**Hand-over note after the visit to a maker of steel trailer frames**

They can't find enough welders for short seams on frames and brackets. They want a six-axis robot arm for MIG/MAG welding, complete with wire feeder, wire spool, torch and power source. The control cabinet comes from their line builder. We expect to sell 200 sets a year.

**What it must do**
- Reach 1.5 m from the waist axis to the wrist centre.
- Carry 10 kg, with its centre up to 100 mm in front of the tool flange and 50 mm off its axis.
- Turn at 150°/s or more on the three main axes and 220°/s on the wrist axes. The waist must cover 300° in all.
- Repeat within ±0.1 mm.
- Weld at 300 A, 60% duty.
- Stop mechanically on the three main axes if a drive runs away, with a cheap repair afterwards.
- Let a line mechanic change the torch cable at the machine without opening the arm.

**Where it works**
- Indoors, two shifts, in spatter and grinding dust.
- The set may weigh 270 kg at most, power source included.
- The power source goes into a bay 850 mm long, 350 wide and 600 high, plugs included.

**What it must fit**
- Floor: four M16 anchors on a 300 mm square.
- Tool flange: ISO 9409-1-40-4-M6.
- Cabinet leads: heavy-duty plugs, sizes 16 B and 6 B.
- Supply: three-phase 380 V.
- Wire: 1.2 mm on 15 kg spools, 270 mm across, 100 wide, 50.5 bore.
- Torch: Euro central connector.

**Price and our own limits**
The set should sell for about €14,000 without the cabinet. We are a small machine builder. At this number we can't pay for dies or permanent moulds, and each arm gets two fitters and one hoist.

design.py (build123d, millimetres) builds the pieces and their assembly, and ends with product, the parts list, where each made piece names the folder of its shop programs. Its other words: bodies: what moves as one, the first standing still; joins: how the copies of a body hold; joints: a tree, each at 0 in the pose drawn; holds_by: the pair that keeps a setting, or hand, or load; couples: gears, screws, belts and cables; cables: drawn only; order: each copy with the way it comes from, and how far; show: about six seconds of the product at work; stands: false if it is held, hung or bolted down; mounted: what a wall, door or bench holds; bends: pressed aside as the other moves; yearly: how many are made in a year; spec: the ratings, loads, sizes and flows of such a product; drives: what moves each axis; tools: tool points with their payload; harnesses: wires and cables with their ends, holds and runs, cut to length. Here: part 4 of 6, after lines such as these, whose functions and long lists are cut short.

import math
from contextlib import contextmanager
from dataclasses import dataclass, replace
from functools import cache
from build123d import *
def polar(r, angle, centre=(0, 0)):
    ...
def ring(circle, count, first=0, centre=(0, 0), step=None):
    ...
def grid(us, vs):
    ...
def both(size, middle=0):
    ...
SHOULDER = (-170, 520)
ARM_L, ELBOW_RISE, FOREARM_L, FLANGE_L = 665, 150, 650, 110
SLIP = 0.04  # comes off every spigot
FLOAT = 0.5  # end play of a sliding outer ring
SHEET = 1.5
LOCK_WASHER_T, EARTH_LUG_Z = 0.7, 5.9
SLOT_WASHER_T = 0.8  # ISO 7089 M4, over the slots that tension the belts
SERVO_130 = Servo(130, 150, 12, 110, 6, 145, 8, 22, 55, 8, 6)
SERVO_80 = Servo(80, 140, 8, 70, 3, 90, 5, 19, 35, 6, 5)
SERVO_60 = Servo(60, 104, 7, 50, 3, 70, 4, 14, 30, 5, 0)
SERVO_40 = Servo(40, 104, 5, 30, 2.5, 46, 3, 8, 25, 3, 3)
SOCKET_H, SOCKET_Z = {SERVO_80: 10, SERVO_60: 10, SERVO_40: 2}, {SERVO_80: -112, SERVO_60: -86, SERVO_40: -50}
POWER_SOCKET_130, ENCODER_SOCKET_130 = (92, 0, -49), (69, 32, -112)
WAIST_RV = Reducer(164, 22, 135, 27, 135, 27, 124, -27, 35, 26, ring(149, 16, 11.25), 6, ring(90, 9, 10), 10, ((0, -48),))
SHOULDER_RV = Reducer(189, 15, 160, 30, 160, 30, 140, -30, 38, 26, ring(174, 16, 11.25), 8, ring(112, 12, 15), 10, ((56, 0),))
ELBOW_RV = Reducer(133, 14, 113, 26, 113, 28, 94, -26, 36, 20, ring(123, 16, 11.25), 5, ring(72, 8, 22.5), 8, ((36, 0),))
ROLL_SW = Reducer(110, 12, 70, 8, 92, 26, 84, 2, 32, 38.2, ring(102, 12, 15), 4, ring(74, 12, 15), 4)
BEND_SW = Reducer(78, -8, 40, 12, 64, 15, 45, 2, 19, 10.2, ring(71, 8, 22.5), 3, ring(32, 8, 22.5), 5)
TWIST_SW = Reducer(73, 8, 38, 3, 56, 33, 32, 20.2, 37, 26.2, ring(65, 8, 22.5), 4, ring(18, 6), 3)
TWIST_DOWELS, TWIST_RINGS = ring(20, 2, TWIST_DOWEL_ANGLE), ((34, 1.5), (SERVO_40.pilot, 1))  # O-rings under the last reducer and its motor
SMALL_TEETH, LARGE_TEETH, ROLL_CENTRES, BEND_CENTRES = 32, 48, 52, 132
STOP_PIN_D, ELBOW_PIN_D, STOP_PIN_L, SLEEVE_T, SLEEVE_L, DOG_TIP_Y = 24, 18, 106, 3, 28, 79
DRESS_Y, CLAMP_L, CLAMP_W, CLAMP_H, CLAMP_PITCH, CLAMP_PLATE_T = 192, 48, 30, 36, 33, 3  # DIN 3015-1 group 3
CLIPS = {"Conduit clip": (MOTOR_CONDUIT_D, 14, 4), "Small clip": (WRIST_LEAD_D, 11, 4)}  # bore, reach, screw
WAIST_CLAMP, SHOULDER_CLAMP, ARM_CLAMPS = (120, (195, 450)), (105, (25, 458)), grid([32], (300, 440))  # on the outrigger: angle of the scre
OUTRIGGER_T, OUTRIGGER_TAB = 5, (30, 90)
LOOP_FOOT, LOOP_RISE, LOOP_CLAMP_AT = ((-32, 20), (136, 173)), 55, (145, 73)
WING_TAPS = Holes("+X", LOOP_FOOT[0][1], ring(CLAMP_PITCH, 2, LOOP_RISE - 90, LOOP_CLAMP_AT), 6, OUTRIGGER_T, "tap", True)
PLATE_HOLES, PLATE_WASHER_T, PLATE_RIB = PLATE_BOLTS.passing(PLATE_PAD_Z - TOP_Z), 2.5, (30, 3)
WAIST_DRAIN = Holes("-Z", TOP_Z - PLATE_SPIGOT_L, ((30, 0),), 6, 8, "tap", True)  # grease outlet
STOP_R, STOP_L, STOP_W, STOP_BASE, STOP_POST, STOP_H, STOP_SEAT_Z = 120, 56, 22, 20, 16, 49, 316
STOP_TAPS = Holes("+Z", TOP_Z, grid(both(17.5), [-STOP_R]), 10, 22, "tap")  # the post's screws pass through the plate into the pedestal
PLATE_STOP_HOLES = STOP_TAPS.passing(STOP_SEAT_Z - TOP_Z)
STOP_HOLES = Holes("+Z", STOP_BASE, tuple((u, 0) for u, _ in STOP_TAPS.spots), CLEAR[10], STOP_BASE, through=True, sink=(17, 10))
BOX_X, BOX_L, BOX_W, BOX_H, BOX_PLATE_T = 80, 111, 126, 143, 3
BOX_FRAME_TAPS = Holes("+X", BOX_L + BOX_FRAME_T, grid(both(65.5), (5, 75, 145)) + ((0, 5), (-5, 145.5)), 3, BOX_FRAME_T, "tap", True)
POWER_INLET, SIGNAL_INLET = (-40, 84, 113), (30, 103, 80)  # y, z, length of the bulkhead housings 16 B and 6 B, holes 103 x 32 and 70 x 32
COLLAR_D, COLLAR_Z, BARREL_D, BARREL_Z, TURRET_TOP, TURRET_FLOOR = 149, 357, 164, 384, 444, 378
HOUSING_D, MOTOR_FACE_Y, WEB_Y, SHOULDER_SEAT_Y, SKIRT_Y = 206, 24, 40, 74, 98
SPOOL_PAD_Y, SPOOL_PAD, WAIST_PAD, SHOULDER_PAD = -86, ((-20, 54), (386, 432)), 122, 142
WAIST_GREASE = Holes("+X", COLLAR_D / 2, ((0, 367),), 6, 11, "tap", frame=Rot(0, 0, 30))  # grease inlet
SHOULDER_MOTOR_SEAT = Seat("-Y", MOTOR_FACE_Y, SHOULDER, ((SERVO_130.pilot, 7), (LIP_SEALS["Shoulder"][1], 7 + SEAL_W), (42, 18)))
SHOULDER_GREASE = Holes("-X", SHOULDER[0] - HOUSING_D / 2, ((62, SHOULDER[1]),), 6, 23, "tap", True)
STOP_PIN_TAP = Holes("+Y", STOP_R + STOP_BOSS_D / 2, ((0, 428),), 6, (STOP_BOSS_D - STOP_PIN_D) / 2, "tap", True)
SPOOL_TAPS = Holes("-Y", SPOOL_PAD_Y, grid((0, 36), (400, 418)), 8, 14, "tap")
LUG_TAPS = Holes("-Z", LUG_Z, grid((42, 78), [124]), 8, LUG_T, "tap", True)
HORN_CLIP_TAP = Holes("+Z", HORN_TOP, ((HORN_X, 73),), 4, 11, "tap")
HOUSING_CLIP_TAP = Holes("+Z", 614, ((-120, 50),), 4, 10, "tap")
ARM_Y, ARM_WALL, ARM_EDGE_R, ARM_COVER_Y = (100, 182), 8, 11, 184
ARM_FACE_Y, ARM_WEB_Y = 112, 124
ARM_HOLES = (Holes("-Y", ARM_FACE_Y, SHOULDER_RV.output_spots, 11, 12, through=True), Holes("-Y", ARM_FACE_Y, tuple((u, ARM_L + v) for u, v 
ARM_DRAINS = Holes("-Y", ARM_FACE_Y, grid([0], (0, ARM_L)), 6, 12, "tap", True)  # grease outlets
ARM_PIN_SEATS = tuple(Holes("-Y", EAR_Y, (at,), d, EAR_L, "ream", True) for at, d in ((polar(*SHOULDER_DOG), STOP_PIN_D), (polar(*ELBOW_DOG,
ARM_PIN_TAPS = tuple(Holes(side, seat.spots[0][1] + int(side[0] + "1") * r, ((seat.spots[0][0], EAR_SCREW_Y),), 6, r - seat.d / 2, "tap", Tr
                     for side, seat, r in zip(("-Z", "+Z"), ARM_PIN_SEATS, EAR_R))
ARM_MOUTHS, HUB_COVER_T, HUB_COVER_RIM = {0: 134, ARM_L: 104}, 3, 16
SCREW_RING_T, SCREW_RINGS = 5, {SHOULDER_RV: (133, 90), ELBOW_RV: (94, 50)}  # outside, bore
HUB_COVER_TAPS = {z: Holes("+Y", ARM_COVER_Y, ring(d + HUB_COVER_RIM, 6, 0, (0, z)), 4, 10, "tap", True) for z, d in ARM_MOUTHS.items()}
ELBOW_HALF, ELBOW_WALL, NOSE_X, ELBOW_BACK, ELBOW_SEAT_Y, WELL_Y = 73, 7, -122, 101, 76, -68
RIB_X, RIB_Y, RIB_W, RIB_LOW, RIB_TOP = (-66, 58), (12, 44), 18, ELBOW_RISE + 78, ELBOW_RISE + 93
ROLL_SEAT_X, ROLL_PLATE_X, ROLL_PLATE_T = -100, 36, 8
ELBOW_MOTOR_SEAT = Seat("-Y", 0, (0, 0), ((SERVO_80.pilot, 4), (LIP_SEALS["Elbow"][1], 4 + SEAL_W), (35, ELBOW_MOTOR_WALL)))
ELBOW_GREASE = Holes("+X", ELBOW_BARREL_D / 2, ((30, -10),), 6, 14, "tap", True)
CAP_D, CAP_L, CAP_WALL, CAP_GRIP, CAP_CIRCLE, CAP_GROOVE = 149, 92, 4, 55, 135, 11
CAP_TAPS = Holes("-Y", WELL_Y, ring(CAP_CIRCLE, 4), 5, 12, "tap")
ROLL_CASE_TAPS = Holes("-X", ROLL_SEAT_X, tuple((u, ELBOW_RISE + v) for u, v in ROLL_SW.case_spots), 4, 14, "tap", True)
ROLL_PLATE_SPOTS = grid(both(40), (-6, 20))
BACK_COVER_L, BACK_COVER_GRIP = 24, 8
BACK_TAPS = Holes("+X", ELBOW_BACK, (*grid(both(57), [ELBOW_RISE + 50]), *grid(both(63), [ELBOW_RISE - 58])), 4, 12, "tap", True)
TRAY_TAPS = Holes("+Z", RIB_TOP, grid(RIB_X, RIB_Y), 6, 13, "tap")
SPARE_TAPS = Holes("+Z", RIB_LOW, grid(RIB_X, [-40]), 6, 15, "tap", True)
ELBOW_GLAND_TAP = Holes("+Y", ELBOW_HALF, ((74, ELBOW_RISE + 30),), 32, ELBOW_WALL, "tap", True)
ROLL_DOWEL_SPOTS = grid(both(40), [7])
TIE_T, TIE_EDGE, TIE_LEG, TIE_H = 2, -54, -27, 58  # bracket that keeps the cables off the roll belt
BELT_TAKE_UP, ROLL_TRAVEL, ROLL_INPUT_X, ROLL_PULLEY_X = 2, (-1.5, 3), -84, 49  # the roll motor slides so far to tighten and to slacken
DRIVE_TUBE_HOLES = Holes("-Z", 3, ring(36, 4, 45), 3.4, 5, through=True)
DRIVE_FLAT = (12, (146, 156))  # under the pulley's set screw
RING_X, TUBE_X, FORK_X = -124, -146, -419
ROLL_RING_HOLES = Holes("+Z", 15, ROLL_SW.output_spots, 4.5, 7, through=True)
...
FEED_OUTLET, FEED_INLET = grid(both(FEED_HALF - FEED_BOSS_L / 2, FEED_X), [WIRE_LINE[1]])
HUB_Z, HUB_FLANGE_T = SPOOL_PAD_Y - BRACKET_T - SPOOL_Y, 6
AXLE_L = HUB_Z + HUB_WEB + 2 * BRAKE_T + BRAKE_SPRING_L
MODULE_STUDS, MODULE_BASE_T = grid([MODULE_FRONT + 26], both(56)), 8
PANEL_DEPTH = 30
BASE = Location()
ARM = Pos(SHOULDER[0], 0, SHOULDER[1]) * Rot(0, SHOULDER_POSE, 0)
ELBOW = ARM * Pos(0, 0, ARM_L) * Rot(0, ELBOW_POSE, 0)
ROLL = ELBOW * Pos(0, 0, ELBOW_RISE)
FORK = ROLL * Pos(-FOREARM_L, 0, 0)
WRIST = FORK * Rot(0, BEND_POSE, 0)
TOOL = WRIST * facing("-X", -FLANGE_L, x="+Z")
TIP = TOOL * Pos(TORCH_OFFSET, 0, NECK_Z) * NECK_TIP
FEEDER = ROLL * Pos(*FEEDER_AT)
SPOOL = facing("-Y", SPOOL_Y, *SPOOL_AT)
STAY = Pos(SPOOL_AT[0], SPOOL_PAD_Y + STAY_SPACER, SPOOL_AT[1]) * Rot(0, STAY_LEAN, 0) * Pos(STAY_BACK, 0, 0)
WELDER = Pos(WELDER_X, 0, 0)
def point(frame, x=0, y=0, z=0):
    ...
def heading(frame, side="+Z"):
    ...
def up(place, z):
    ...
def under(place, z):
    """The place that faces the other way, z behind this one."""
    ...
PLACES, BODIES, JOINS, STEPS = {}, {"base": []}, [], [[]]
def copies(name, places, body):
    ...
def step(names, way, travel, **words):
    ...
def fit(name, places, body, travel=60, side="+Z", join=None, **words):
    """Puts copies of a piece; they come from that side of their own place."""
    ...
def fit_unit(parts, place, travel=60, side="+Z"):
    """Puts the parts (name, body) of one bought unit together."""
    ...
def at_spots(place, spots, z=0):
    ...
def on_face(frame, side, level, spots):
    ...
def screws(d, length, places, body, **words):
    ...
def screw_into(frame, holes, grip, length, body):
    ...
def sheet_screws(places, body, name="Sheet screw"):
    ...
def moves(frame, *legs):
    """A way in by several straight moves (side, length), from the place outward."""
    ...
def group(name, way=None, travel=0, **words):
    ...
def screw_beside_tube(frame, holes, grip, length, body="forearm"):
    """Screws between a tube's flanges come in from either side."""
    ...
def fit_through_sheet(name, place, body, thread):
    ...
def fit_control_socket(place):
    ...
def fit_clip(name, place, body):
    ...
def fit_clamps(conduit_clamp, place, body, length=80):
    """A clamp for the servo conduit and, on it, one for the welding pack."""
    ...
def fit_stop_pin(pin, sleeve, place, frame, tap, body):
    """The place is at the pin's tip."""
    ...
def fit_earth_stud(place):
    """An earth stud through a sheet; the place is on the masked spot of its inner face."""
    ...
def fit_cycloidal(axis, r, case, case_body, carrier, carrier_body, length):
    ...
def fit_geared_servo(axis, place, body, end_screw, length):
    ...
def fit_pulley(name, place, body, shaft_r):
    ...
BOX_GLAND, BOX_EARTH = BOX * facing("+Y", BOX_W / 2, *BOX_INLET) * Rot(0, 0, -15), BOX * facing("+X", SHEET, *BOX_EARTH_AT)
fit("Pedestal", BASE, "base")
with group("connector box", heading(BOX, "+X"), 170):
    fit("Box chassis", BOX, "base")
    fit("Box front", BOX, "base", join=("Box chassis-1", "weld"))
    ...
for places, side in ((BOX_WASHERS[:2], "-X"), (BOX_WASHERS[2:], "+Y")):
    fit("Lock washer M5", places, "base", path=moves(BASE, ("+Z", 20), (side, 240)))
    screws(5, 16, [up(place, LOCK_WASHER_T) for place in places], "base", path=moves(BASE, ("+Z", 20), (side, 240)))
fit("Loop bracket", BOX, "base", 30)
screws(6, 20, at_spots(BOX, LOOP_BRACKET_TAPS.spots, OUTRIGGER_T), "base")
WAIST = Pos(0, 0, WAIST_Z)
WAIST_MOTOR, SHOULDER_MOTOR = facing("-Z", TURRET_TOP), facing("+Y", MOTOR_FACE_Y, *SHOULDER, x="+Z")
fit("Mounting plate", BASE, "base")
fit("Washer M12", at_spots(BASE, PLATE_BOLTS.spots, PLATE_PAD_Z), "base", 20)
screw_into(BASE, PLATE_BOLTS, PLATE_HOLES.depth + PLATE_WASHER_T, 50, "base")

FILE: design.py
fit("Stop block", Pos(0, -STOP_R, STOP_SEAT_Z), "base")
screw_into(BASE, STOP_TAPS, PLATE_STOP_HOLES.depth + STOP_BASE - STOP_HOLES.sink[1], 45, "base")
fit_cycloidal("Waist", WAIST_RV, WAIST, "base", WAIST, "turret", 35)
fit("Grease plug", hole_places(WAIST_DRAIN), "base", 40)
with group("turret", [0, 0, 1], 80):
    fit("Turret", BASE, "turret")
    fit("Waist seal", up(WAIST_MOTOR, TURRET_TOP - TURRET_FLOOR), "turret", 90, "-Z", ("Turret-1", "press"))
    fit("Grease plug", up(hole_places(WAIST_GREASE)[0], -1), "turret", 12)
    fit_stop_pin("Stop pin", "Stop buffer", Pos(0, STOP_R, TURRET_TOP - STOP_PIN_L), BASE, STOP_PIN_TAP, "turret")
    fit("Outrigger", BASE, "turret", 20, "-Z")
    screw_into(BASE, LUG_TAPS, OUTRIGGER_T, 20, "turret")
screws(10, 35, on_face(BASE, "+Z", TURRET_FLOOR, WAIST_RV.output_spots), "turret")
fit_geared_servo("Waist", WAIST_MOTOR, "turret", 60, 25)

# J2, the shoulder
fit("Shoulder seal", up(SHOULDER_MOTOR, SHOULDER_MOTOR_SEAT.steps[0][1]), "turret", 30, "-Z", ("Turret-1", "press"))
fit_cycloidal("Shoulder", SHOULDER_RV, facing("+Y", SHOULDER_SEAT_Y, *SHOULDER), "turret", ARM * facing("+Y", SHOULDER_SEAT_Y), "lower arm", 30)
fit("Grease plug", facing("-X", SHOULDER_GREASE.level + 1, *SHOULDER_GREASE.spots[0]), "turret", 12)
fit_geared_servo("Shoulder", SHOULDER_MOTOR, "turret", 35, 20)
WAIST_PLUG = WAIST_MOTOR * facing("+X", *POWER_SOCKET_130, x="-Y")
SHOULDER_PLUG = SHOULDER_MOTOR * facing("+X", *POWER_SOCKET_130, x="+Z")
fit("Motor plug", WAIST_PLUG, "turret", 15)
fit("Motor plug", SHOULDER_PLUG, "turret", 15)
HOUSING_CLIP = facing("+Z", HOUSING_CLIP_TAP.level, *HOUSING_CLIP_TAP.spots[0], x="-Y")
HORN_CLIP = facing("+Z", HORN_CLIP_TAP.level, *HORN_CLIP_TAP.spots[0], x="+Y")
for clip in (HORN_CLIP, HOUSING_CLIP):
    fit_clip("Conduit clip", clip, "turret")
with group("lower arm", [0, 1, 0], 60):
    fit("Lower arm", ARM, "lower arm")
    for names, seat, tap in zip((("Stop pin", "Stop buffer"), ("Elbow stop pin", "Elbow stop buffer")), ARM_PIN_SEATS, ARM_PIN_TAPS):
        fit_stop_pin(*names, ARM * facing("+Y", DOG_TIP_Y, *seat.spots[0]), ARM, tap, "lower arm")
fit("Shoulder screw ring", ARM * facing("+Y", ARM_WEB_Y), "lower arm", 70)
screws(10, 35, on_face(ARM, "+Y", ARM_WEB_Y + SCREW_RING_T, ARM_HOLES[0].spots), "lower arm")

# J3, the elbow
ELBOW_MOTOR = ELBOW * facing("+Y", 0, x="+Z")
with group("elbow", [0, -1, 0], 60):
    fit("Elbow housing", ELBOW, "elbow")
    fit("Elbow seal", up(ELBOW_MOTOR, ELBOW_MOTOR_SEAT.steps[0][1]), "elbow", 90, "-Z", ("Elbow housing-1", "press"))
    fit_cycloidal("Elbow", ELBOW_RV, ELBOW * facing("+Y", ELBOW_SEAT_Y), "elbow", ARM * facing("+Y", ELBOW_SEAT_Y, 0, ARM_L), "lower arm", 25)
    fit("Grease plug", ELBOW * facing("+X", ELBOW_GREASE.level - 2, *ELBOW_GREASE.spots[0]), "elbow", 12)
fit("Elbow screw ring", ARM * facing("+Y", ARM_WEB_Y, 0, ARM_L), "lower arm", 70)
screws(8, 30, on_face(ARM, "+Y", ARM_WEB_Y + SCREW_RING_T, ARM_HOLES[1].spots), "lower arm")
fit_geared_servo("Elbow", ELBOW_MOTOR, "elbow", 80, 16)
fit("Grease plug", on_face(ARM, "+Y", ARM_WEB_Y, ARM_DRAINS.spots), "lower arm", 80)
for name, z in zip(("Shoulder hub cover", "Elbow hub cover"), ARM_MOUTHS):
    fit(name, ARM * facing("+Y", ARM_COVER_Y, 0, z), "lower arm")
    screw_into(ARM, HUB_COVER_TAPS[z], HUB_COVER_T, 12, "lower arm")

# The servo harness goes in while box and elbow are open; its plugs pass the bare holes, and the split glands then close round it.
LOOP_START = BOX * facing("+X", WING_TAPS.level, *LOOP_CLAMP_AT) * Rot(0, 0, LOOP_RISE - 90)
ELBOW_GLAND = ELBOW * facing("+Y", ELBOW_HALF, *ELBOW_GLAND_TAP.spots[0])
fit_clamps("Trunk clamp", LOOP_START, "base")
for name, (angle, centre) in (("Trunk clamp", WAIST_CLAMP), ("Conduit clamp", SHOULDER_CLAMP)):
    fit_clamps(name, facing("+Y", DRESS_Y, *centre) * Rot(0, 0, -angle), "turret")
for place in on_face(ARM, "+Y", DRESS_Y, ARM_CLAMPS):
    CLAMP_SCREWS = fit_clamps("Conduit clamp", place, "lower arm", 90)
fit_through_sheet("Box gland", BOX_GLAND, "base", 50)
fit("Elbow gland", ELBOW_GLAND, "elbow", 15)

# J4, the roll
ROLL_DRIVE, ROLL_MOTOR = ROLL * facing("-X", ROLL_SEAT_X), ROLL * facing("+X", ROLL_PLATE_X, 0, -ROLL_CENTRES)
ROLL_PLATE, RING = ROLL * facing("+X", ROLL_PLATE_X), ROLL * facing("-X", RING_X)
ROLL_INPUT, TUBE = ROLL * facing("+X", ROLL_INPUT_X - DRIVE_TUBE_HOLES.level), ROLL * facing("-X", TUBE_X)
with group("roll reducer", heading(ROLL_DRIVE), 220):
    fit_unit((("Roll reducer case", "elbow"), ("Roll flexspline", "forearm"), ("Roll wave generator", "roll input")), ROLL_DRIVE)
    with group("drive tube", heading(ROLL_INPUT), 20):
        fit("Drive tube", ROLL_INPUT, "roll input")
        fit_unit((("Roll bearing outer ring", "elbow"), ("Roll bearing inner ring", "roll input")), up(ROLL_PLATE, -FLOAT))
    screw_beside_tube(ROLL_INPUT, replace(DRIVE_TUBE_HOLES, side="+Z", d=3), DRIVE_TUBE_HOLES.depth, 10, "roll input")

screw_into(ELBOW, ROLL_CASE_TAPS, ROLL_SW.flange_t, 20, "elbow")
with group("roll motor", heading(ROLL_PLATE), 200):
    fit("Roll motor plate", ROLL_PLATE, "elbow")
    fit("Dowel 4x12", at_spots(ROLL_PLATE, ROLL_DOWEL_SPOTS, -5), "elbow", 15, "-Z", ("Roll motor plate-1", "press"))
    fit_unit((("Servo 60", "elbow"), ("Servo 60 rotor", "roll rotor")), ROLL_MOTOR, side="-Z")
    for bar in (under(ROLL_MOTOR, SERVO_60.flange) * Rot(0, 0, turn) for turn in (0, 180)):
        fit("Nut bar", bar, "elbow", 30, "+X")
    fit("Washer M4", at_spots(ROLL_MOTOR, BEND_MOTOR_TAPS.spots, ROLL_PLATE_T), "elbow", 20)
    screws(4, 20, at_spots(ROLL_MOTOR, BEND_MOTOR_TAPS.spots, ROLL_PLATE_T + SLOT_WASHER_T), "elbow")
    fit_pulley("Motor pulley", up(ROLL_MOTOR, ROLL_PULLEY_X - ROLL_PLATE_X), "roll rotor", SERVO_60.shaft / 2)
fit("Cable bracket", up(ROLL_PLATE, ROLL_PLATE_T), "elbow", 80)
fit("Screw M5x20", at_spots(ROLL_PLATE, ROLL_PLATE_SPOTS[:2], ROLL_PLATE_T + TIE_T), "elbow", 90)
fit_pulley("Roll pulley", ROLL * facing("+X", ROLL_PULLEY_X), "roll input", DRIVE_FLAT[0])
fit("Roll belt", ROLL * facing("+X", ROLL_PULLEY_X + 1.5, x="-Z"), "elbow", in_place="wound")  # an endless belt, slipped on while its motor is slack
fit("Tube steady", up(ROLL_PLATE, ROLL_PLATE_T), "elbow", 80)
fit("Screw M5x20", at_spots(ROLL_PLATE, ROLL_PLATE_SPOTS[2:], ROLL_PLATE_T + TIE_T), "elbow", 90)
fit("Blanking screw", on_face(ELBOW, "+Z", RIB_LOW - 2, SPARE_TAPS.spots), "elbow", 30)
fit("Roll ring", RING, "forearm")
screws(4, 16, at_spots(RING, ROLL_RING_HOLES.spots, ROLL_RING_HOLES.level), "forearm")
fit("Cable tube", under(RING, -CABLE_TUBE_TAPS.level - CABLE_TUBE_HOLES.depth), "forearm", 230, "-Z")
screw_into(RING, CABLE_TUBE_TAPS, CABLE_TUBE_HOLES.depth, 10, "forearm")
JOINS.append(["Roll bearing inner ring-1", "Drive tube-1", "press"])

# J5 and J6, the wrist, built on the bench with its forearm tube. The bend motor is plugged before it goes in, and its harness led ahead of it through the fork's eye.
# The harness's tail is fed into the cable tube, in sight, as the forearm is offered up.
BEND_DRIVE, BEND_MOTOR = FORK * facing("+Y", -FORK_FLOOR), FORK * facing("-Y", -FORK_FLOOR, BEND_CENTRES, 0)
TWIST_MOTOR = WRIST * facing("-X", WRIST_FRONT)
TWIST_DRIVE, FLANGE = up(TWIST_MOTOR, WRIST_PLATE_T), up(TOOL, -FLANGE_T)
FORK_CLIP = FORK * facing("+Y", FORK_FLOOR, *FORK_CLIP_TAP.spots[0], x="+Z")
GUIDE = WRIST * facing("+Y", GUIDE_Y, x="-Z")
LEAD_BUSH = up(GUIDE * hole_places(GUIDE_EYE)[0], -LEAD_BUSH_L - 1)
with group("wrist", heading(FORK, "-X"), 60):
    fit("Fork", FORK, "forearm")
    fit("Wrist body", WRIST, "wrist", 150, "-X")
    step(copies("Bend reducer case", [BEND_DRIVE], "forearm") + copies("Bend flexspline", [WRIST * facing("+Y", -FORK_FLOOR)], "wrist")
         + copies("Bend wave generator", [BEND_DRIVE], "bend input"), [0, -1, 0], 60)
    screw_into(FORK, BEND_CASE_TAPS, -BEND_SW.flange_t, 16, "forearm")
    fit("Screw M5x16", on_face(WRIST, "+Y", -WRIST_INSIDE, WRIST_HOLES.spots), "wrist", 130)
    with group("bend motor", [0, -1, 0], 140):
        fit("Bend motor plate", BEND_MOTOR, "forearm")
        fit_unit((("Servo 60", "forearm"), ("Servo 60 rotor", "bend rotor")), BEND_MOTOR, side="-Z")
        screws(4, 12, at_spots(under(BEND_MOTOR, SERVO_60.flange), BEND_MOTOR_TAPS.spots), "forearm")
        fit_pulley("Motor pulley", FORK * facing("-Y", BEND_PULLEY_Y, BEND_CENTRES, 0), "bend rotor", SERVO_60.shaft / 2)
    fit("Washer M4", at_spots(BEND_MOTOR, BEND_PLATE_SPOTS, BEND_PLATE_T), "forearm", 20)
    screw_into(FORK, BEND_PLATE_TAPS, BEND_PLATE_T + SLOT_WASHER_T, 16, "forearm")
    fit("Wrist bush", FORK * facing("+X", FORK_EYE.level - FORK_EYE.depth), "forearm", 30, join=("Fork-1", "press"))
    fit_pulley("Bend pulley", FORK * facing("-Y", BEND_PULLEY_Y), "bend input", 4.5)
    fit("Bend belt", FORK * facing("-Y", BEND_PULLEY_Y - 1.5), "forearm", in_place="wound")  # an endless belt, slipped on while its motor is slack
    with group("twist drive", heading(TWIST_MOTOR), 130):
        fit("Wrist plate", TWIST_MOTOR, "wrist")
        fit("Dowel 4x12", at_spots(TWIST_MOTOR, WRIST_DOWEL_SPOTS, -5), "wrist", 15, "-Z", ("Wrist plate-1", "press"))
        fit("Motor O-ring", up(TWIST_MOTOR, MOTOR_RING_GROOVE[1] / 2), "wrist", 15, "-Z")
        fit_unit((("Servo 40", "wrist"), ("Servo 40 rotor", "twist rotor")), TWIST_MOTOR, side="-Z")
        screws(3, 12, at_spots(under(TWIST_MOTOR, SERVO_40.flange), TWIST_MOTOR_TAPS.spots), "wrist")
        fit("Twist wave generator", TWIST_MOTOR, "twist rotor")
        screws(3, 10, up(TWIST_MOTOR, TWIST_INPUT_END), "twist rotor")
        fit("Twist O-ring", up(TWIST_DRIVE, -(TWIST_SW.spigot_l + WRIST_PLATE_SEAT.steps[0][1]) / 2), "wrist", 30)
        with group("twist reducer", heading(TOOL), 40):
            step(copies("Twist reducer case", [TWIST_DRIVE], "wrist") + copies("Twist flexspline", [up(FLANGE, 2 - TWIST_SW.face)], "tool"), heading(TOOL), 40)
            fit("Dowel 3x10", at_spots(FLANGE, TWIST_DOWELS, -3), "tool", 15, join=("Twist flexspline-1", "press"))
        screw_into(TWIST_MOTOR, TWIST_CASE_TAPS, TWIST_SW.flange_t, 16, "wrist")
    screw_into(WRIST, WRIST_TAPS, WRIST_PLATE_T - WRIST_PLATE_HOLES.sink[1], 16, "wrist")
    fit("Lead guide", GUIDE, "wrist", 60, join=("Wrist body-1", "glue"))  # retaining compound
    with group("trunnion", [0, 1, 0], 50):
        fit("Trunnion", FORK * facing("-Y", FORK_FLOOR + TRUNNION_HOLES.depth), "forearm")
        fit_unit((("Bend bearing outer ring", "wrist"), ("Bend bearing inner ring", "forearm")), WRIST * facing("+Y", WRIST_HALF - BEND_BEARING[2]), 20, "-Z")
    screw_into(FORK, TRUNNION_TAPS, TRUNNION_HOLES.depth, 12, "forearm")
    fit("Lead bush", LEAD_BUSH, "wrist", 12, join=("Lead guide-1", "press"))
    with group("tool flange", heading(FLANGE), 60):
        fit("Tool flange", FLANGE, "tool")
        fit("Dowel 6x12", at_spots(TOOL, FLANGE_DOWEL.spots, -FLANGE_DOWEL.depth), "tool", 15, join=("Tool flange-1", "press"))
    screws(3, 12, at_spots(FLANGE, FLANGE_HOLES.spots, FLANGE_HOLES.level), "tool")
    fit_clip("Small clip", FORK_CLIP, "forearm")
    fit("Forearm tube", TUBE, "forearm", side="-Z")
    screw_beside_tube(FORK, FORK_TAPS, WRIST_FLANGE[1], 20)
screw_beside_tube(RING, ROLL_RING_TAPS, ROOT_FLANGE[1], 25)
JOINS.append(["Bend bearing inner ring-1", "Trunnion-1", "press"])

# Wire feeder
FEEDER_GLAND = FEEDER * facing("+Y", FEEDER_HALF, *FEEDER_INLET)
EURO = FEEDER * facing("-X", 2, *WIRE_LINE, x="-Y")
WIRE_INLET = FEEDER * facing("+X", FEEDER_L - 2, *WIRE_LINE)
VALVE, LATCH = FEEDER * Pos(*VALVE_AT, SHEET), FEEDER * facing("-Y", -FEEDER_HALF, *LATCH_AT)
FEED_SHAFTS = on_face(FEEDER, "-Y", FEED_PLATE_Y - 12, (FEED_PINION, *FEED_ROLLS))
with group("feeder tray", heading(FEEDER), 60):
    fit("Feeder tray", FEEDER, "elbow")
    fit("Feeder foot", at_spots(FEEDER, FEEDER_FEET, -FEEDER_FOOT_H), "elbow")
    fit("Lock washer", on_face(FEEDER, "-Z", -FEEDER_FOOT_H - TRAY_T, FEEDER_FEET), "elbow", 20)
    screws(6, 10, on_face(FEEDER, "-Z", -FEEDER_FOOT_H - TRAY_T - LOCK_WASHER_T, FEEDER_FEET), "elbow")
screw_into(ELBOW, TRAY_TAPS, TRAY_T, 12, "elbow")
fit("Feeder chassis", FEEDER, "elbow")
screws(6, 8, at_spots(FEEDER, FEEDER_FEET, SHEET), "elbow")
fit("Lid bumper", on_face(FEEDER, "-Y", SILL_Y, BUMPER_SPOTS), "elbow", 20, join=("Feeder chassis-1", "glue"))
sheet_screws(FEEDER * facing("-X", 2, *FRONT_SCREW), "elbow")
fit("Feed bracket", FEEDER, "elbow")
sheet_screws(at_spots(FEEDER, FEED_FOOT_SPOTS, SHEET + TRAY_T), "elbow")
with group("feed drive", heading(FEEDER), 200):
    step(copies("Feed drive", [FEEDER], "elbow") + copies("Feed pinion", FEED_SHAFTS[:1], "feed"), heading(FEEDER), 60)
    for k, shaft in enumerate(FEED_SHAFTS[1:], 1):
        fit("Feed roll", shaft, f"feed roll {k}", 25)
screws(5, 12, on_face(FEEDER, "+Y", FEED_PLATE_Y + TRAY_T, FEED_SPOTS), "elbow")
fit("Gas valve", VALVE, "elbow")
sheet_screws(at_spots(VALVE, grid(both(20), [0]), 3), "elbow")
fit("Euro socket", EURO, "elbow", 100)
sheet_screws(on_face(FEEDER, "-X", -4, EURO_SPOTS), "elbow", "Long sheet screw")
fit("Set screw M6x8", FEEDER * facing("-Y", FEED_BOSS_Y + SLIP / 2, *FEED_OUTLET), "elbow", 20)
fit_through_sheet("Conduit coupling", WIRE_INLET, "elbow", 12)
with group("feeder cover", heading(FEEDER, "+Y"), 110):
    fit("Feeder cover", FEEDER, "elbow")
    fit_through_sheet("Feeder gland", FEEDER_GLAND, "elbow", 32)
sheet_screws(at_spots(FEEDER, COVER_SCREWS, FEEDER_H), "elbow", "Case screw")
sheet_screws(on_face(FEEDER, "+Y", FEEDER_HALF, SKIRT_SCREWS), "elbow", "Case screw")

# Covers, once the harness is in
CAP, BOX_BACK = ELBOW * facing("-Y", WELL_Y), BOX * Pos(BOX_FRAME_TAPS.level, 0, 0)
SOCKET_PLATE = BOX_BACK * Pos(GASKET_GAP, 0, 0)
fit("Box gasket", BOX_BACK, "base", 20, "+X")
with group("socket plate", heading(BOX, "+X"), 45):
    fit("Socket plate", SOCKET_PLATE, "base")
    for name, inlet in (("Power inlet", POWER_INLET), ("Signal inlet", SIGNAL_INLET)):
        fit(name, SOCKET_PLATE * facing("+X", BOX_PLATE_T, *inlet[:2]), "base")
    screw_into(SOCKET_PLATE, INLET_TAPS, 4, 8, "base")
screw_into(BOX, BOX_FRAME_TAPS, GASKET_GAP + BOX_PLATE_T, 10, "base")
fit("Motor cover gasket", CAP, "elbow", 100)
fit("Elbow motor cover", up(CAP, GASKET_GAP), "elbow", 100)
screw_into(ELBOW, CAP_TAPS, GASKET_GAP + CAP_GRIP, 65, "elbow")
fit("Rear cover gasket", ROLL * Pos(ELBOW_BACK, 0, 0), "elbow", 40, "+X")
fit("Elbow rear cover", ROLL * Pos(ELBOW_BACK + GASKET_GAP, 0, 0), "elbow", 40, "+X")
screw_into(ELBOW, BACK_TAPS, GASKET_GAP + BACK_COVER_GRIP, 16, "elbow")
for taps in COVER_TAPS:
    cheek = FORK * facing(taps.side, taps.level)
    fit("Fork gasket", cheek, "forearm")
    fit("Fork cover", up(cheek, GASKET_GAP), "forearm")
    screw_into(FORK, taps, GASKET_GAP + COVER_HOLES.level - COVER_HOLES.sink[1], 12, "forearm")
with group("feeder lid", path=moves(FEEDER, ("+Z", 4), ("-Y", 120))):
    fit_unit((("Latch body", "lid"), ("Latch slider", "latch")), LATCH)
    fit("Feeder lid", FEEDER, "lid", path=moves(LATCH, ("-Z", 30)), aside={"Latch slider-1": moves(LATCH, ("+Y", LATCH_TRAVEL))[0]})
    fit("Lid front", FEEDER, "lid", 30, "-X", ("Feeder lid-1", "weld"))
    fit("Lid back", FEEDER * Pos(FEEDER_L, 0, 0), "lid", 30, "+X", ("Feeder lid-1", "weld"))
    sheet_screws(at_spots(FEEDER, LID_SCREWS, FEEDER_H), "lid", "Case screw")
for x in HINGE_X:
    fit_unit((("Hinge fixed leaf", "elbow"), ("Hinge moving leaf", "lid")), FEEDER * Pos(x, FEEDER_SPLIT, FEEDER_H))
for side, body in ((1, "elbow"), (-1, "lid")):
    sheet_screws(at_spots(FEEDER, hinge_spots(side), FEEDER_H + HINGE_T), body, "Hinge screw")
JOINS.append(["Latch body-1", "Feeder lid-1", "snap"])

# Spool
AXLE = facing("-Y", SPOOL_PAD_Y - BRACKET_T, *SPOOL_AT) * Rot(0, 0, -GUARD_LEAN)
STAY_COUPLING = STAY * Pos(0, -STAY_EYE, STAY_L)
with group("spool bracket", [0, -1, 0], 60):
    fit("Spool bracket", BASE, "turret")
    fit("Stay spacer", on_face(BASE, "+Y", SPOOL_PAD_Y, STAY_TAPS.spots), "turret", 20)
    fit("Conduit stay", STAY, "turret", 20, "+Y")
    screw_into(BASE, STAY_TAPS, STAY_SPACER + STAY_T, 60, "turret")
    fit("Spool axle", AXLE, "turret")
    screws(6, 16, on_face(BASE, "+Y", SPOOL_PAD_Y, AXLE_HOLES.spots), "turret")
screw_into(BASE, SPOOL_TAPS, BRACKET_T, 20, "turret")
fit("Conduit coupling", STAY_COUPLING, "turret", 40)
fit("Wire funnel", under(STAY_COUPLING, STAY_T), "turret", 14)
fit("Spool guard", up(AXLE, AXLE_FLANGE_T + GUARD_SWELL), "turret", 120)
screws(4, 12, at_spots(PLACES["Spool guard"][0], GUARD_HOLES.spots, GUARD_T), "turret")
fit("Friction washer", up(SPOOL, -HUB_FLANGE_T - BRAKE_T), "turret", 120)
fit("Spool hub", SPOOL, "spool", 120)
for k, name in enumerate(("Friction washer", "Keyed washer", "Brake spring")):
    fit(name, up(AXLE, HUB_Z + HUB_WEB + k * BRAKE_T), "turret")
fit("Axle washer", up(AXLE, AXLE_L), "turret", 30)
screws(10, 20, up(AXLE, AXLE_L + PLATE_WASHER_T), "turret")
with group("full spool", heading(SPOOL), 130):
    fit("Spool", SPOOL, "spool")
    fit("Welding wire", up(SPOOL, 5), "spool", in_place="wound")
fit("Spool cap", up(SPOOL, SPOOL_W), "spool", 20)

# Torch
TORCH_ARM, TORCH = up(TOOL, TORCH_ARM_Z), TOOL * Pos(TORCH_OFFSET, 0, 0)
with group("torch adapter", heading(TOOL), 60):
    fit("Torch adapter", up(TOOL, -ADAPTER_LAP), "tool")
    fit("Dowel 4x10", at_spots(TOOL, MOUNT_DOWEL.spots, MOUNT_Z - MOUNT_DOWEL.depth), "tool", 15, join=("Torch adapter-1", "press"))
screw_into(FLANGE, FLANGE_TAPS, MOUNT_Z - ADAPTER_HOLES.sink[1], 20, "tool")
fit("Crash mount", TOOL, "tool")
screw_into(up(TOOL, -ADAPTER_LAP), MOUNT_TAPS, 22, 30, "tool")
with group("torch arm", heading(TOOL), 40):
    fit("Torch arm", TORCH_ARM, "tool", join=("Crash mount-1", "clamp"))
    for holes in KEY_PIN_HOLES:
        fit(f"Dowel 4x{holes.depth + KEYWAY_DEPTH:g}", on_face(TORCH_ARM, "+Y", holes.level, holes.spots), "tool", 15, "-Z", ("Torch arm-1", "press"))
fit("Torch body", TORCH, "tool", 45, "-Z", ("Torch arm-1", "clamp"))
for holes, length in zip(CLAMP_HOLES, (20, 30)):
    screws(5, length, on_face(TORCH_ARM, holes.side, holes.level, holes.spots), "tool")
with group("torch neck", heading(TORCH), 30):
    fit("Torch neck", up(TORCH, NECK_Z), "tool")
    fit("Neck spigot", up(TORCH, TORCH_END - SPIGOT_L), "tool", 20, "-Z", ("Torch neck-1", "solder"))  # silver solder, by torch
fit("Union nut", TORCH, "tool", along="Torch neck-1")
fit("Neck sleeve", up(TORCH, NECK_Z), "tool", in_place="threaded")
fit("Diffuser", TIP, "tool", 20)
fit("Neck liner", up(TORCH, NECK_Z), "tool", in_place="threaded")
fit("Contact tip", up(TIP, DIFFUSER_L), "tool", 20)
fit("Gas nozzle", TIP, "tool", 70)
fit("Torch plug", up(EURO, EURO_NOSE), "elbow", 20)

# Power source
PANEL, MODULE, FAN = WELDER * Pos(PANEL_X, 0, 0), up(WELDER, WELDER_DECK), WELDER * facing("-X", WELDER_BACK - SHEET, *FAN_AT)
BREAKER, MAINS_GLAND = WELDER * facing("-X", WELDER_BACK - SHEET, *BREAKER_AT), WELDER * facing("+X", WELDER_BACK, *MAINS_AT)
fit("Welder foot", at_spots(WELDER, WELDER_FEET), "base")
fit("Welder chassis", WELDER, "base")
sheet_screws([place for foot in PLACES["Welder foot"] for place in at_spots(foot, FOOT_PILOTS.spots, WELDER_DECK)], "base")
fit("Louvre", [up(WELDER, z) for z in LOUVRE_LEVELS], "base", 40, "-X")
fit("Earthing screw", [place for louvre in PLACES["Louvre"] for place in on_face(louvre, "+X", PANEL_X + SHEET, LOUVRE_SPOTS)], "base", path=moves(WELDER, ("+X", 60), ("+Z", WELDER_H)))
for place in on_face(PANEL, "-X", 0, (WELDER_PLUS, WELDER_MINUS)):
    fit("Weld socket", place, "base")
    fit("Socket cup", under(place, SHEET), "base", 50)
    fit("Lock nut M25", under(place, SHEET + WELD_CUP), "base", 40)
fit_control_socket(PANEL * facing("-X", 0, *WELDER_CONTROL))
fit("Control panel", PANEL, "base", 30, "+X", ("Welder chassis-1", "snap"))
fit("Meter glass", on_face(PANEL, "-X", -3, METERS), "base", 20, join=("Control panel-1", "glue"))  # it comes bonded in its meter
fit("Lamp", on_face(PANEL, "-X", 0, LAMPS), "base", 20, join=("Control panel-1", "press"))  # it plugs into its holder in the bought panel
fit("Panel nut", on_face(PANEL, "-X", 0, KNOBS), "base", 20)
for k, knob in enumerate(on_face(PANEL, "-X", 0, KNOBS), 1):
    fit("Knob", knob, f"knob {k}", 20)
fit("Fan", FAN, "base")
sheet_screws(on_face(WELDER, "+X", WELDER_BACK, FAN_SPOTS), "base", "Fan screw")
fit("Breaker", BREAKER, "base")
sheet_screws(on_face(WELDER, "+X", WELDER_BACK, grid([BREAKER_AT[0]], both(36, BREAKER_AT[1]))), "base")
fit_through_sheet("Mains gland", MAINS_GLAND, "base", 25)
fit_control_socket(WELDER * facing("+X", WELDER_BACK, *REMOTE_AT))
for stud in (EARTH_AT, BOND_AT):
    fit_earth_stud(WELDER * Pos(*stud, WELDER_DECK))
with group("inverter", [0, -1, 0], 300):
    fit("Inverter module", MODULE, "base")
    with group("duct", [1, 0, 0], 20):
        fit("Air duct", MODULE, "base")
        fit("Duct plate", MODULE, "base", 20, "+X", ("Air duct-1", "weld"))
    screws(4, 8, on_face(MODULE, "+X", MODULE_BACK + SHEET, DUCT_SPOTS), "base")
for places, length in ((on_face(WELDER, "-Z", WELDER_FLOOR, MODULE_SPOTS), 10), (at_spots(MODULE, [MODULE_EARTH_AT], MODULE_BASE_T), 8)):
    fit("Lock washer", places, "base", 12)
    screws(6, length, [up(place, LOCK_WASHER_T) for place in places], "base")
for name, side, y in (("Welder near side", "-Y", -WELDER_HALF - GRILLE_T), ("Welder far side", "+Y", WELDER_HALF)):
    with group(name.lower(), heading(WELDER, side), 60):
        fit(name, WELDER, "base")
        fit("Vent grille", WELDER * Pos(0, y, 0), "base", 10, side, (f"{name}-1", "weld"))  # tacked from inside
sheet_screws(on_face(WELDER, "-Z", WELDER_FLOOR, grid(WELDER_SIDE_SCREWS, both(SIDE_SCREW_Y))), "base", "Earthing screw")
sheet_screws(on_face(WELDER, "+X", WELDER_L, grid(both(SIDE_SCREW_Y), WELDER_BACK_SCREWS)), "base", "Earthing screw")

with group("welder lid", [0, 0, 1], 60):
    fit("Welder lid", WELDER, "base")
    fit("Handle", at_spots(WELDER, grid(HANDLE_X, [0]), WELDER_H), "base")
    screws(6, 12, on_face(WELDER, "-Z", WELDER_H - LID_T, grid(HANDLE_X, both(HANDLE_SPAN / 2))), "base")
for side in ("-Y", "+Y"):
    sheet_screws(on_face(WELDER, side, outward(side).Y * (WELDER_HALF + LID_T), WELDER_LID_SCREWS), "base", "Lid screw")
fit("Weld plug", [up(place, WELD_COLLAR) for place in PLACES["Weld socket"]], "base", 20)
fit("Control plug", up(PLACES["Control socket"][0], SOCKET_COLLAR), "base", 20)


def end(copy, by, place, x=0, y=0, z=0, out="+Z", row="+X", **words):
    return {"on": copy, "by": by, "at": point(place, x, y, z), "out": heading(place, out), "row": heading(place, row), **words}


def hold(copy, place, x=0, y=0, z=0, along="+Z", **words):
    return {**({"by": copy} if copy else {}), "at": point(place, x, y, z), "along": heading(place, along), **words}


def led(frame, *points):
    return [point(frame, *p) for p in points]


def covered(cover, *via):
    return {"via": list(via), "cover": cover} if cover else list(via)


def clip_hold(name, copy=1):
    bore, reach, _ = CLIPS[name]
    return hold(f"{name}-{copy}", PLACES[name][copy - 1], reach, 0, bore / 2 + CLIP_T, "+Y")


def clamp_holds(*names):
    """The holds at both ends of the waist's bow, at the shoulder, and the two on the lower arm."""
    holds = [hold(f"{name}-{copy}", place, z=CLAMP_H / 2, along="+Y") for name in names for copy, place in enumerate(PLACES[name], 1)]
    return dict(zip(("foot", "waist", "shoulder", "low", "high"), holds))


def pin_field(place, z, spots):
    return {str(k): point(place, u, v, z) for k, (u, v) in enumerate(spots, 1)}


def straight(name, after, a, b, via, wires=(), cable=None, cover=None):
    """A harness of one run; wires are (net, size, amps), pin to like pin."""
    return {"name": name, "after": after, "ends": {"a": a, "b": b}, "runs": [covered(cover, "a", *via, "b")],
            "wires": [[net, f"a.{k}", f"b.{k}", size, amps] for k, (net, size, amps) in enumerate(wires, 1)],
            "cables": [{**cable, "from": "a", "to": "b"}] if cable else []}


def socket_back(copy, place, weld):
    if weld:
        return end(copy, "ferrule", place, z=-WELD_BACK, out="-Z", amps=400, mm2=120)
    return end(copy, "solder", place, z=-SOCKET_BACK, out="-Z", pins=pin_field(place, -SOCKET_BACK, (*ring(13, 9), (0, 0))))


def servo_ends(axis, copy, m, place):
    """The power and encoder plugs of one motor."""
    if m == SERVO_130:
        plug = PLACES["Motor plug"][axis - 1]
        power = end(copy, "M23 6", plug, PLUG_REACH, 0, PLUG_RISE, "+X", "+Y", drawn=f"Motor plug-{axis}")
        encoder = {**end(copy, "M12 8", place, *ENCODER_SOCKET_130, "+X"), "exit": heading(plug, "+X"), "row": heading(plug, "+Y")}
    else:
        power, encoder = (end(copy, by, place, (m.frame + SOCKET_H[m]) / 2, y, SOCKET_Z[m], row="+Y") for by, y in zip(SERVO_PLUGS, both(7)))
    early = {"after": copy} if m == SERVO_60 else {}  # the roll and bend motors are plugged before they slide in
    return {f"m{axis}": {**power, **early}, f"e{axis}": {**encoder, **early}}


def encoder_pins(axis):
    """Net and pin, on its plug of the battery board, of each core of an encoder cable and of its screen."""
    k, row = (axis - 1) % 3, BOARD_PLUGS[(axis + 2) // 3]
    pins = [3 * k + column + far for far in (0, row) for column in (1, 2, 3)] + [(10, 11, row + 10)[k]]
    return list(zip(("+5V", "VBAT", f"SD{axis}+", "GND", "GND", f"SD{axis}-", "SCREEN"), pins))


def core(net, first, second, k, amps):
    return [net, str(first), str(second), *(("screen", 0) if net == "SCREEN" else (CORE_COLOURS[k % len(CORE_COLOURS)], amps))]


def motor_wires(axis, start, to):
    """Phases, earth and brake of one axis; start and to are (end, first pin)."""
    *_, phase, current, brake = AXES[axis - 1]
    wires = ((f"U{axis}", phase, "red", current), (f"V{axis}", phase, "white", current), (f"W{axis}", phase, "black", current),
             ("PE", phase, "green-yellow", 0), (f"BRAKE+{axis}", "AWG24", "orange", brake), (f"BRAKE-{axis}", "AWG24", "grey", brake))
    return [[net, f"{start[0]}.{start[1] + k}", f"{to[0]}.{to[1] + k}", f"{size} PTFE {colour}", amps] for k, (net, size, colour, amps) in enumerate(wires)]


def encoder_cable(axis, start, to, d=4.4):
    """The encoder cable of one axis; start and to are (end, first pin), and without a start it leaves the battery board."""
    return {"kind": "6x0.08 screened twisted-pair robot cable", "d": d, "from": start[0] if start else f"board{(axis + 2) // 3}", "to": to[0],
            "cores": [core(net, start[1] + k if start else pin, to[1] + k, k, 0.1) for k, (net, pin) in enumerate(encoder_pins(axis))]}


def motor_ends(*axes):
    return {key: plug for axis in axes for key, plug in servo_ends(axis, *AXES[axis - 1][:3]).items()}


def wrist_plugs(other, out):
    """Under the elbow's rear cover the wrist harness unplugs, so that the roll belt comes off over it."""
    return {name: {"by": by, "mates": f"{other}.{name}", "body": "elbow", "at": point(ELBOW, 82, 6, z), "out": heading(ELBOW, out), "row": heading(ELBOW, "+X"), "after": "@wrist", "fitted_in_place": other == "Arm"}
            for name, by, z in (("motors", "Micro-Fit 2x6", 171), ("encoders", "Micro-Fit 2x7", 183))}


def twist_plugs(other, out):
    """The last motor's flying leads unplug in the open pocket under the fork's cover."""
    return {name: {"by": by, "mates": f"{other}.{name}", "body": "forearm", "at": point(FORK, 130, 64, z), "out": heading(FORK, out), "row": heading(FORK, "+Z"), "after": "Small clip-1"}
            for name, by, z in (("m6", "Micro-Fit 2x3", -7), ("e6", "Micro-Fit 2x4", 7))}


SERVO_PLUGS = ("Micro-Fit 2x3", "DF11 2x4")
BOARD_PLUGS = {1: 11, 2: 12, 3: 8}  # pins in a row: no plug fits another's socket
WRIST_PINS = {5: (1, 1), 6: (7, 8)}  # first pin of each axis in the wrist harness's motor and encoder plug
SIGNAL_NETS = ("+5V_IN", *[f"SD{k}+" for k in range(1, 7)], "SCREEN", "GND", *[f"SD{k}-" for k in range(1, 7)])
CORE_COLOURS = ("red", "pink", "blue", "black", "brown", "violet", "white", "grey", "orange", "yellow")
# Motor, place, phase wire, phase and brake current
AXES = (("Servo 130-1", SERVO_130, WAIST_MOTOR, "1.5 mm2", 10, 0.9), ("Servo 130-2", SERVO_130, SHOULDER_MOTOR, "1.5 mm2", 10, 0.9),
        ("Servo 80-1", SERVO_80, ELBOW_MOTOR, "0.75 mm2", 4.5, 0.4), ("Servo 60-1", SERVO_60, ROLL_MOTOR, "AWG22", 1.6, 0.3),
        ("Servo 60-2", SERVO_60, BEND_MOTOR, "AWG22", 1.6, 0.3), ("Servo 40-1", SERVO_40, TWIST_MOTOR, "AWG22", 1.1, 0.3))
# Net, where it ends in the feeder, wire, current
FEEDER_NETS = (("FEED+", "feed.1", "AWG20", 3.3), ("FEED-", "feed.2", "AWG20", 3.3), ("TACHO+", "feed.3", "AWG24", 0.1), ("TACHO", "feed.4", "AWG24", 0.1),
               ("TACHO-", "feed.5", "AWG24", 0.1), ("VALVE+", "coil.1", "AWG24", 0.2), ("VALVE-", "coil.2", "AWG24", 0.2),
               ("CRASH+", "crash.1", "AWG24", 0.1), ("CRASH-", "crash.2", "AWG24", 0.1))
GRIP, WELD_AMPS = 19, 270  # 350 A at 60% duty
WELD_CABLE, GAS_HOSE = "95 mm2 flex silicone black", {"kind": "PTFE hose 6x4", "d": 6}
TRUNK_CONDUIT, ARM_CONDUIT, MOTOR_CONDUIT, FLOOR_CONDUIT = "conduit 19", "conduit 16", "conduit 10", "conduit 17"
SERVO_Y, PACK_Y = DRESS_Y + CLAMP_H / 2, DRESS_Y + 3 * CLAMP_H / 2
INLET, WELD_SOCKETS, CONTROL_SOCKETS = PLACES["Power inlet"][0], PLACES["Weld socket"], PLACES["Control socket"]
EURO_SIDE = EURO * facing("-X", -EURO_BLOCK)


def lead_plug(kind, copy):
    by, rating = {"Weld": ("push-pull 1", {"amps": 400, "mm2": 120}), "Control": ("M23 10", {"amps": 5})}[kind]
    return end(f"{kind} socket-{copy}", by, PLACES[f"{kind} plug"][copy - 1], z=LEAD_PLUG_L, drawn=f"{kind} plug-{copy}", after=f"{kind} plug-{copy}", **rating)


# Made and tested on the bench, and laid into its clamps from the side. It passes waist, shoulder and elbow in loops, which bend; the waist's twists too.
ARM_HARNESS = {
    "name": "Arm",
    "after": CLAMP_SCREWS[-1],
    "ends": {
        "power": end("Power inlet-1", "ferrule", INLET, z=-INSERT_DEPTH, out="-Z", pins=pin_field(INLET, -INSERT_DEPTH, grid((-9, -3, 3, 9), range(-27, 28, 6)))),
        "board1": {"board": "Battery board-1", "ref": "J1"},
        "board2": {"board": "Battery board-1", "ref": "J2"},
        "earth": end("Earth stud-1", "ring M6", BOX_EARTH, z=EARTH_LUG_Z, out="+Y", row="+Z"),
        **motor_ends(1, 2, 3, 4),
        **wrist_plugs("Wrist", "+Y"),
    },
    "holds": {
        "box": hold(None, BOX_GLAND, z=-22),
        "base": hold("Box gland-1", BOX_GLAND, z=GRIP, after="Box gland-1"),
        **clamp_holds("Trunk clamp", "Conduit clamp"),
        "branch": hold(None, Pos(94, SERVO_Y, 502) * Rot(0, 32, 0), along="-Z"),
        "horn": clip_hold("Conduit clip", 1),
        "turret": clip_hold("Conduit clip", 2),
        "housing": hold("Elbow gland-1", ELBOW_GLAND, z=GRIP, after="Elbow gland-1"),
        "inside": hold(None, ELBOW, 76, 56, 180, "-Y"),
        "tie": {"tie": "Cable bracket-1", **hold(None, ELBOW, 105.5, -51.5, 157, "-Z", after="@wrist")},
    },
    "runs": [
        ["power", 135, "box"], ["power", 150, "earth"], ["board1", 145, "box"], ["board2", 115, "box"], ["box", 41, "base"],
        covered(TRUNK_CONDUIT, "base", 74, "foot", 950, [105, 235, 155], [75, 320, 160], [20, 395, 170], [-55, 430, 210], [-110, 405, 280], [-105, 345, 345], [-45, 280, 380], [35, 240, 400], [125, 215, 420], "waist"),
        covered(TRUNK_CONDUIT, "waist", 265, [234, SERVO_Y, 505], [172, SERVO_Y, 555], "branch"),
        covered(MOTOR_CONDUIT, "branch", 220, [72, 175, 480], [125, 125, 480], "m1"), ["branch", 270, [75, 175, 488], [85, 90, 520], "e1"],
        covered(MOTOR_CONDUIT, "branch", 200, [64, 175, 482], [82, 120, 505], "horn", 230, [-8, 76, 535], [-35, 73, 590], [-65, 48, 616], "turret"),
        covered("sleeve", "turret", 90, [-158, 48, 645], "m2"), ["turret", 145, [-152, 15, 622], "e2"],
        covered(ARM_CONDUIT, "branch", 84, "shoulder", 590, [-170, SERVO_Y, 460], [-225, SERVO_Y, 600], "low", 140, "high", 620, *led(ELBOW, (90, SERVO_Y, 20), (110, 200, 150)), "housing"),
        ["housing", 36, "inside"],
        covered("sleeve", "inside", 150, *led(ELBOW, (72, 15, 196), (84, -20, 199), (99, -45, 184)), "tie"),
        *[covered(cover, "tie", 220, *led(ELBOW, (94, -48, 118), (52, -44, 84), (18, -44, 54)), plug) for plug, cover in (("m3", "sleeve"), ("e3", None))],
        ["inside", 45, "motors"], ["inside", 43, "encoders"],
        *[covered(cover, "inside", 195, *led(ELBOW, (76, 40, 150), (58, 42, 112), (10, 39, 100)), plug) for plug, cover in (("m4", "sleeve"), ("e4", None))],
    ],
    "wires": [
        *[wire for axis in range(1, 7) for wire in motor_wires(axis, ("power", 6 * axis - 5), (f"m{axis}", 1) if axis < 5 else ("motors", WRIST_PINS[axis][0]))],
        ["PE", "power.37", "earth.1", "2.5 mm2 PTFE green-yellow"],
    ],
    "cables": [encoder_cable(axis, None, (f"e{axis}", 1) if axis < 5 else ("encoders", WRIST_PINS[axis][1])) for axis in range(1, 7)],
}

# Welding cable, feeder cable and gas hose are a wearing part of their own, in a closed spatter-proof sleeve 36 mm from the servo conduit.
WELD_PACK = {
    "name": "Welding pack",
    "after": "@feeder cover",
    "ends": {
        "weld": lead_plug("Weld", 1),
        "control": lead_plug("Control", 1),
        "gas": {"by": "open", "at": [370, 230, 40], "out": [-0.5, -0.87, 0]},
        "strip": {"by": "strip", "body": "elbow", "at": point(FEEDER, 130, 50, 150), "along": heading(FEEDER, "-X")},
        "euro": end("Euro socket-1", "ferrule", EURO_SIDE, y=46, amps=400, mm2=120),
        "crash": end("Euro socket-1", "JST VH 2", EURO_SIDE, y=31),
        "feed": end("Feed drive-1", "Micro-Fit 2x3", FEEDER, *FEED_SOCKET),
        "coil": end("Gas valve-1", "Micro-Fit 2", VALVE, 13, 6, 36, "+X", "+Y"),
        "valve": end("Gas valve-1", "fitting", VALVE, 0, 4, VALVE_H),
    },
    "holds": {
        "join": hold(None, BASE, 250, 90, 44, "-X"),
        **clamp_holds("Pack clamp"),
        "feeder": hold("Feeder gland-1", FEEDER_GLAND, z=GRIP),
    },
    "runs": [
        covered(FLOOR_CONDUIT, "weld", 672, "join"), covered(FLOOR_CONDUIT, "control", 688, "join"), ["gas", 210, "join"],
        covered("sleeve", "join", 145, "foot", 900, [145, 230, 150], [120, 315, 155], [70, 390, 155], [0, 435, 180], [-60, 430, 245], [-65, 385, 320], [-25, 325, 370], [45, 280, 395], [130, 255, 420], "waist"),
        covered("sleeve", "waist", 370, [238, PACK_Y, 510], [176, PACK_Y, 560], [94, PACK_Y, 502], "shoulder", 590, [-170, PACK_Y, 460], [-225, PACK_Y, 600], "low", 140, "high", 850, *led(ELBOW, (170, 270, 100), (170, 290, 340)), "feeder"),
        ["feeder", 215, "euro"], ["feeder", 190, "valve"], ["feeder", 97, "strip"],
        ["strip", 145, "crash"], ["strip", 125, "feed"], ["strip", 150, *led(FEEDER, (100, 62, 125), (106, 58, 55)), "coil"],
    ],
    "wires": [["WELD+", "weld.1", "euro.1", WELD_CABLE, WELD_AMPS], *[[net, f"strip.{k + 1}", to, f"0.5 mm2 flex {CORE_COLOURS[k]}", amps] for k, (net, to, _, amps) in enumerate(FEEDER_NETS)]],
    "cables": [{"kind": "9x0.5 screened robot cable", "d": 8.4, "from": "control", "to": "strip", "cores": [core(net, k + 1, k + 1, k, amps) for k, (net, _, _, amps) in enumerate(FEEDER_NETS)]},  # its screen is clamped in the plug's metal shell
               {**GAS_HOSE, "from": "gas", "to": "valve"}],
}

WRIST_HARNESS = {
    "name": "Wrist",
    "after": "Servo 60-2",
    "ends": {**wrist_plugs("Arm", "-Y"), **motor_ends(5), **twist_plugs("Twist", "+X")},
    "holds": {
        "tie": {"tie": "Cable bracket-1", **hold(None, ELBOW, 106.5, -42, 157, "-Z", after="@wrist")},
        "fork": hold("Wrist bush-1", PLACES["Wrist bush"][0], z=FORK_EYE.depth / 2, after="Wrist bush-1"),
    },
    "runs": [
        ["motors", 68, *led(ELBOW, (96, -28, 175)), "tie"], ["encoders", 65, *led(ELBOW, (94, -29, 182)), "tie"],
        ["tie", 675, *led(ROLL, (108, -36, -32), (109, -11, -45), (106, 10, -30), (92, 5, -7), (66, 0, 0), (-40, 0, 0), (-150, 0, 0), (-300, 0, 0)), "fork"],
        ["fork", 65, "m5"], ["fork", 68, "e5"],
        *[["fork", 125, *led(FORK, (192, 14, z), (182, 48, z)), plug] for plug, z in (("m6", -4), ("e6", 4))],
    ],
    "wires": [wire for axis, pins in WRIST_PINS.items() for wire in motor_wires(axis, ("motors", pins[0]), (f"m{axis}", 1))],
    "cables": [encoder_cable(axis, ("encoders", pins[1]), (f"e{axis}", 1)) for axis, pins in WRIST_PINS.items()],
}

# The last motor's own fine leads lie still in the lead guide. Two turns round it, under the fork's cover, take the bend axis's travel by bending.
TWIST_NETS = [net for net, _ in encoder_pins(6)]
TWIST_HARNESS = {
    "name": "Twist",
    "after": "Small clip-1",
    "ends": {"motor": end("Servo 40-1", "lead", GUIDE, z=SERVO_40.frame / 2 + SOCKET_H[SERVO_40] - GUIDE_Y, pitch=0.3), **twist_plugs("Wrist", "-X")},
    "holds": {"bush": hold("Lead bush-1", LEAD_BUSH, z=3), "clip": clip_hold("Small clip")},
    "runs": [["motor", 70, "bush", 400, *[point(FORK, x, 82 - k, z) for k, (x, z) in enumerate(ring(52, 14, -20, step=50))], "clip"],
             ["clip", 45, "m6"], ["clip", 43, "e6"]],
    "wires": [*motor_wires(6, ("motor", 1), ("m6", 1)), *[[TWIST_NETS[k], f"motor.{k + 7}", f"e6.{k + 1}", f"AWG28 PTFE {CORE_COLOURS[k]}", 0.1] for k in (0, 1, 3, 4)]],
    "cables": [{"kind": "2x0.08 screened twisted-pair robot cable", "d": 2, "from": "motor", "to": "e6", "cores": [core(TWIST_NETS[k], k + 7, k + 1, k, 0.1) for k in (2, 5, 6)]}],
}

# Twisted pairs inside the steel box, long enough to be plugged while the socket plate is held off.
SIGNAL_SOCKET = PLACES["Signal inlet"][0]
SIGNAL_PINS = {net: k for k, net in enumerate(SIGNAL_NETS, 1)}
SIGNAL_HARNESS = {
    "name": "Signal",
    "after": "Box gasket-1",
    "ends": {"board": {"board": "Battery board-1", "ref": "J3"},
             "inlet": end("Signal inlet-1", "ferrule", SIGNAL_SOCKET, z=-INSERT_DEPTH, out="-Z", pins=pin_field(SIGNAL_SOCKET, -INSERT_DEPTH, grid((-6, -2, 2, 6), range(-10, 11, 4))))},
    "runs": [["board", 125, [148, 22, 105], "inlet"]],
    "wires": [[net, f"board.{SIGNAL_PINS[net]}", f"inlet.{SIGNAL_PINS[net]}", f"AWG24 {colour}", amps] for net, colour, amps in (("+5V_IN", "red", 0.6), ("GND", "black", 0.6), ("SCREEN", "grey", 0))],
    "cables": [{"kind": "2x0.14 twisted-pair cable", "d": 2.2, "from": "board", "to": "inlet",
                "cores": [core(net, SIGNAL_PINS[net], SIGNAL_PINS[net], SIGNAL_PINS[net], 0.1) for net in (f"SD{axis}+", f"SD{axis}-")]} for axis in range(1, 7)],
}

MAINS = (("L1", "brown"), ("L2", "black"), ("L3", "grey"))
MAINS_HARNESS = {
    "name": "Mains",
    "after": "@inverter",
    "ends": {"supply": {"by": "open", "at": point(MAINS_GLAND, z=70), "out": heading(MAINS_GLAND, "-Z")},
             "strip": {"by": "strip", "at": point(MAINS_GLAND, z=-35), "along": heading(MAINS_GLAND, "-Z")},
             "breaker": end("Breaker-1", "ferrule", WELDER, WELDER_BACK - SHEET - BREAKER_DEPTH, BREAKER_AT[0], BREAKER_AT[1] + 30, "-X", "+Y", pitch=18),
             "earth": end("Earth stud-2", "ring M6", WELDER, *EARTH_AT, WELDER_DECK + EARTH_LUG_Z, "-X", "+Z")},
    "holds": {"gland": hold("Mains gland-1", MAINS_GLAND, z=GRIP)},
    "runs": [["supply", 51, "gland", 54, "strip"], ["strip", 205, *led(WELDER, (560, 40, 404), (545, -25, 418)), "breaker"],
             ["strip", 420, *led(WELDER, (565, 95, 350), (555, 110, 100)), "earth"]],
    "wires": [*[[net, f"strip.{k}", f"breaker.{k}", f"6 mm2 600 V {colour}", 21] for k, (net, colour) in enumerate(MAINS, 1)], ["PE", "strip.4", "earth.1", "6 mm2 600 V green-yellow"]],
    "cables": [{"kind": "4x6 rubber cable", "d": 15, "from": "supply", "to": "strip",
                "cores": [*[[net, str(k), str(k), colour, 21] for k, (net, colour) in enumerate(MAINS, 1)], ["PE", "4", "4", "green-yellow", 0]]}],
}


HARNESSES = [
    ARM_HARNESS,
    WELD_PACK,
    WRIST_HARNESS,
    TWIST_HARNESS,
    MAINS_HARNESS,
    SIGNAL_HARNESS,
    straight("Gas", "Euro socket-1", end("Gas valve-1", "fitting", VALVE, 0, -14, VALVE_H), end("Euro socket-1", "fitting", EURO_SIDE, y=20), [90], cable=GAS_HOSE),
    straight("Collision", "Torch neck-1", end("Crash mount-1", "lead", TOOL, 35, 0, 56, "+X", "+Y"), end("Torch body-1", "solder", TORCH, -12.5, 0, 92, "-X", "+Y", pitch=2), [70],
             [("CRASH+", "AWG26 PTFE black", 0.1), ("CRASH-", "AWG26 PTFE black", 0.1)]),
    straight("Input", "@inverter", end("Breaker-1", "ferrule", WELDER, WELDER_BACK - SHEET - BREAKER_DEPTH, BREAKER_AT[0], BREAKER_AT[1] - 30, "-X", "+Y", pitch=18),
             end("Inverter module-1", "ferrule", MODULE, MODULE_BACK, BREAKER_AT[0], 305, "+X", "+Y", pitch=18), [80], [(f"{net}S", f"6 mm2 600 V {colour}", 21) for net, colour in MAINS]),
    straight("Bond", "@inverter", end("Earth stud-3", "ring M6", MODULE, *BOND_AT, EARTH_LUG_Z, "-X", "+Z"),
             end("Inverter module-1", "ring M6", MODULE, *MODULE_EARTH_AT, MODULE_BASE_T, "+X", "+Z"), [125], [("PE", "6 mm2 600 V green-yellow", 0)]),
    straight("Fan", "@inverter", end("Fan-1", "lead", WELDER, WELDER_BACK - FAN_T + 10, *polar(FAN_BORE / 2 + 3, 70, FAN_AT), "+Z", "+Y"),
             end("Inverter module-1", "JST VH 2", MODULE, MODULE_BACK, 50, 280, "+X", "+Y"), [130], [("FAN+", "AWG22 red", 1), ("FAN-", "AWG22 black", 1)]),

    straight("Panel", "@inverter", end("Control panel-1", "JST XH 9", PANEL, PANEL_DEPTH, 0, 380, "+X", "+Y"), end("Inverter module-1", "JST XH 9", MODULE, MODULE_FRONT, 0, 305, "-X", "+Y"),
             [125], [(net, f"AWG24 {colour}", 0.2) for net, colour in zip(("+15V", "SET_U", "SET_I", "SET_ARC", "0V", "METER_U", "METER_I", "LAMP_HOT", "LAMP_FAULT"), CORE_COLOURS)]),
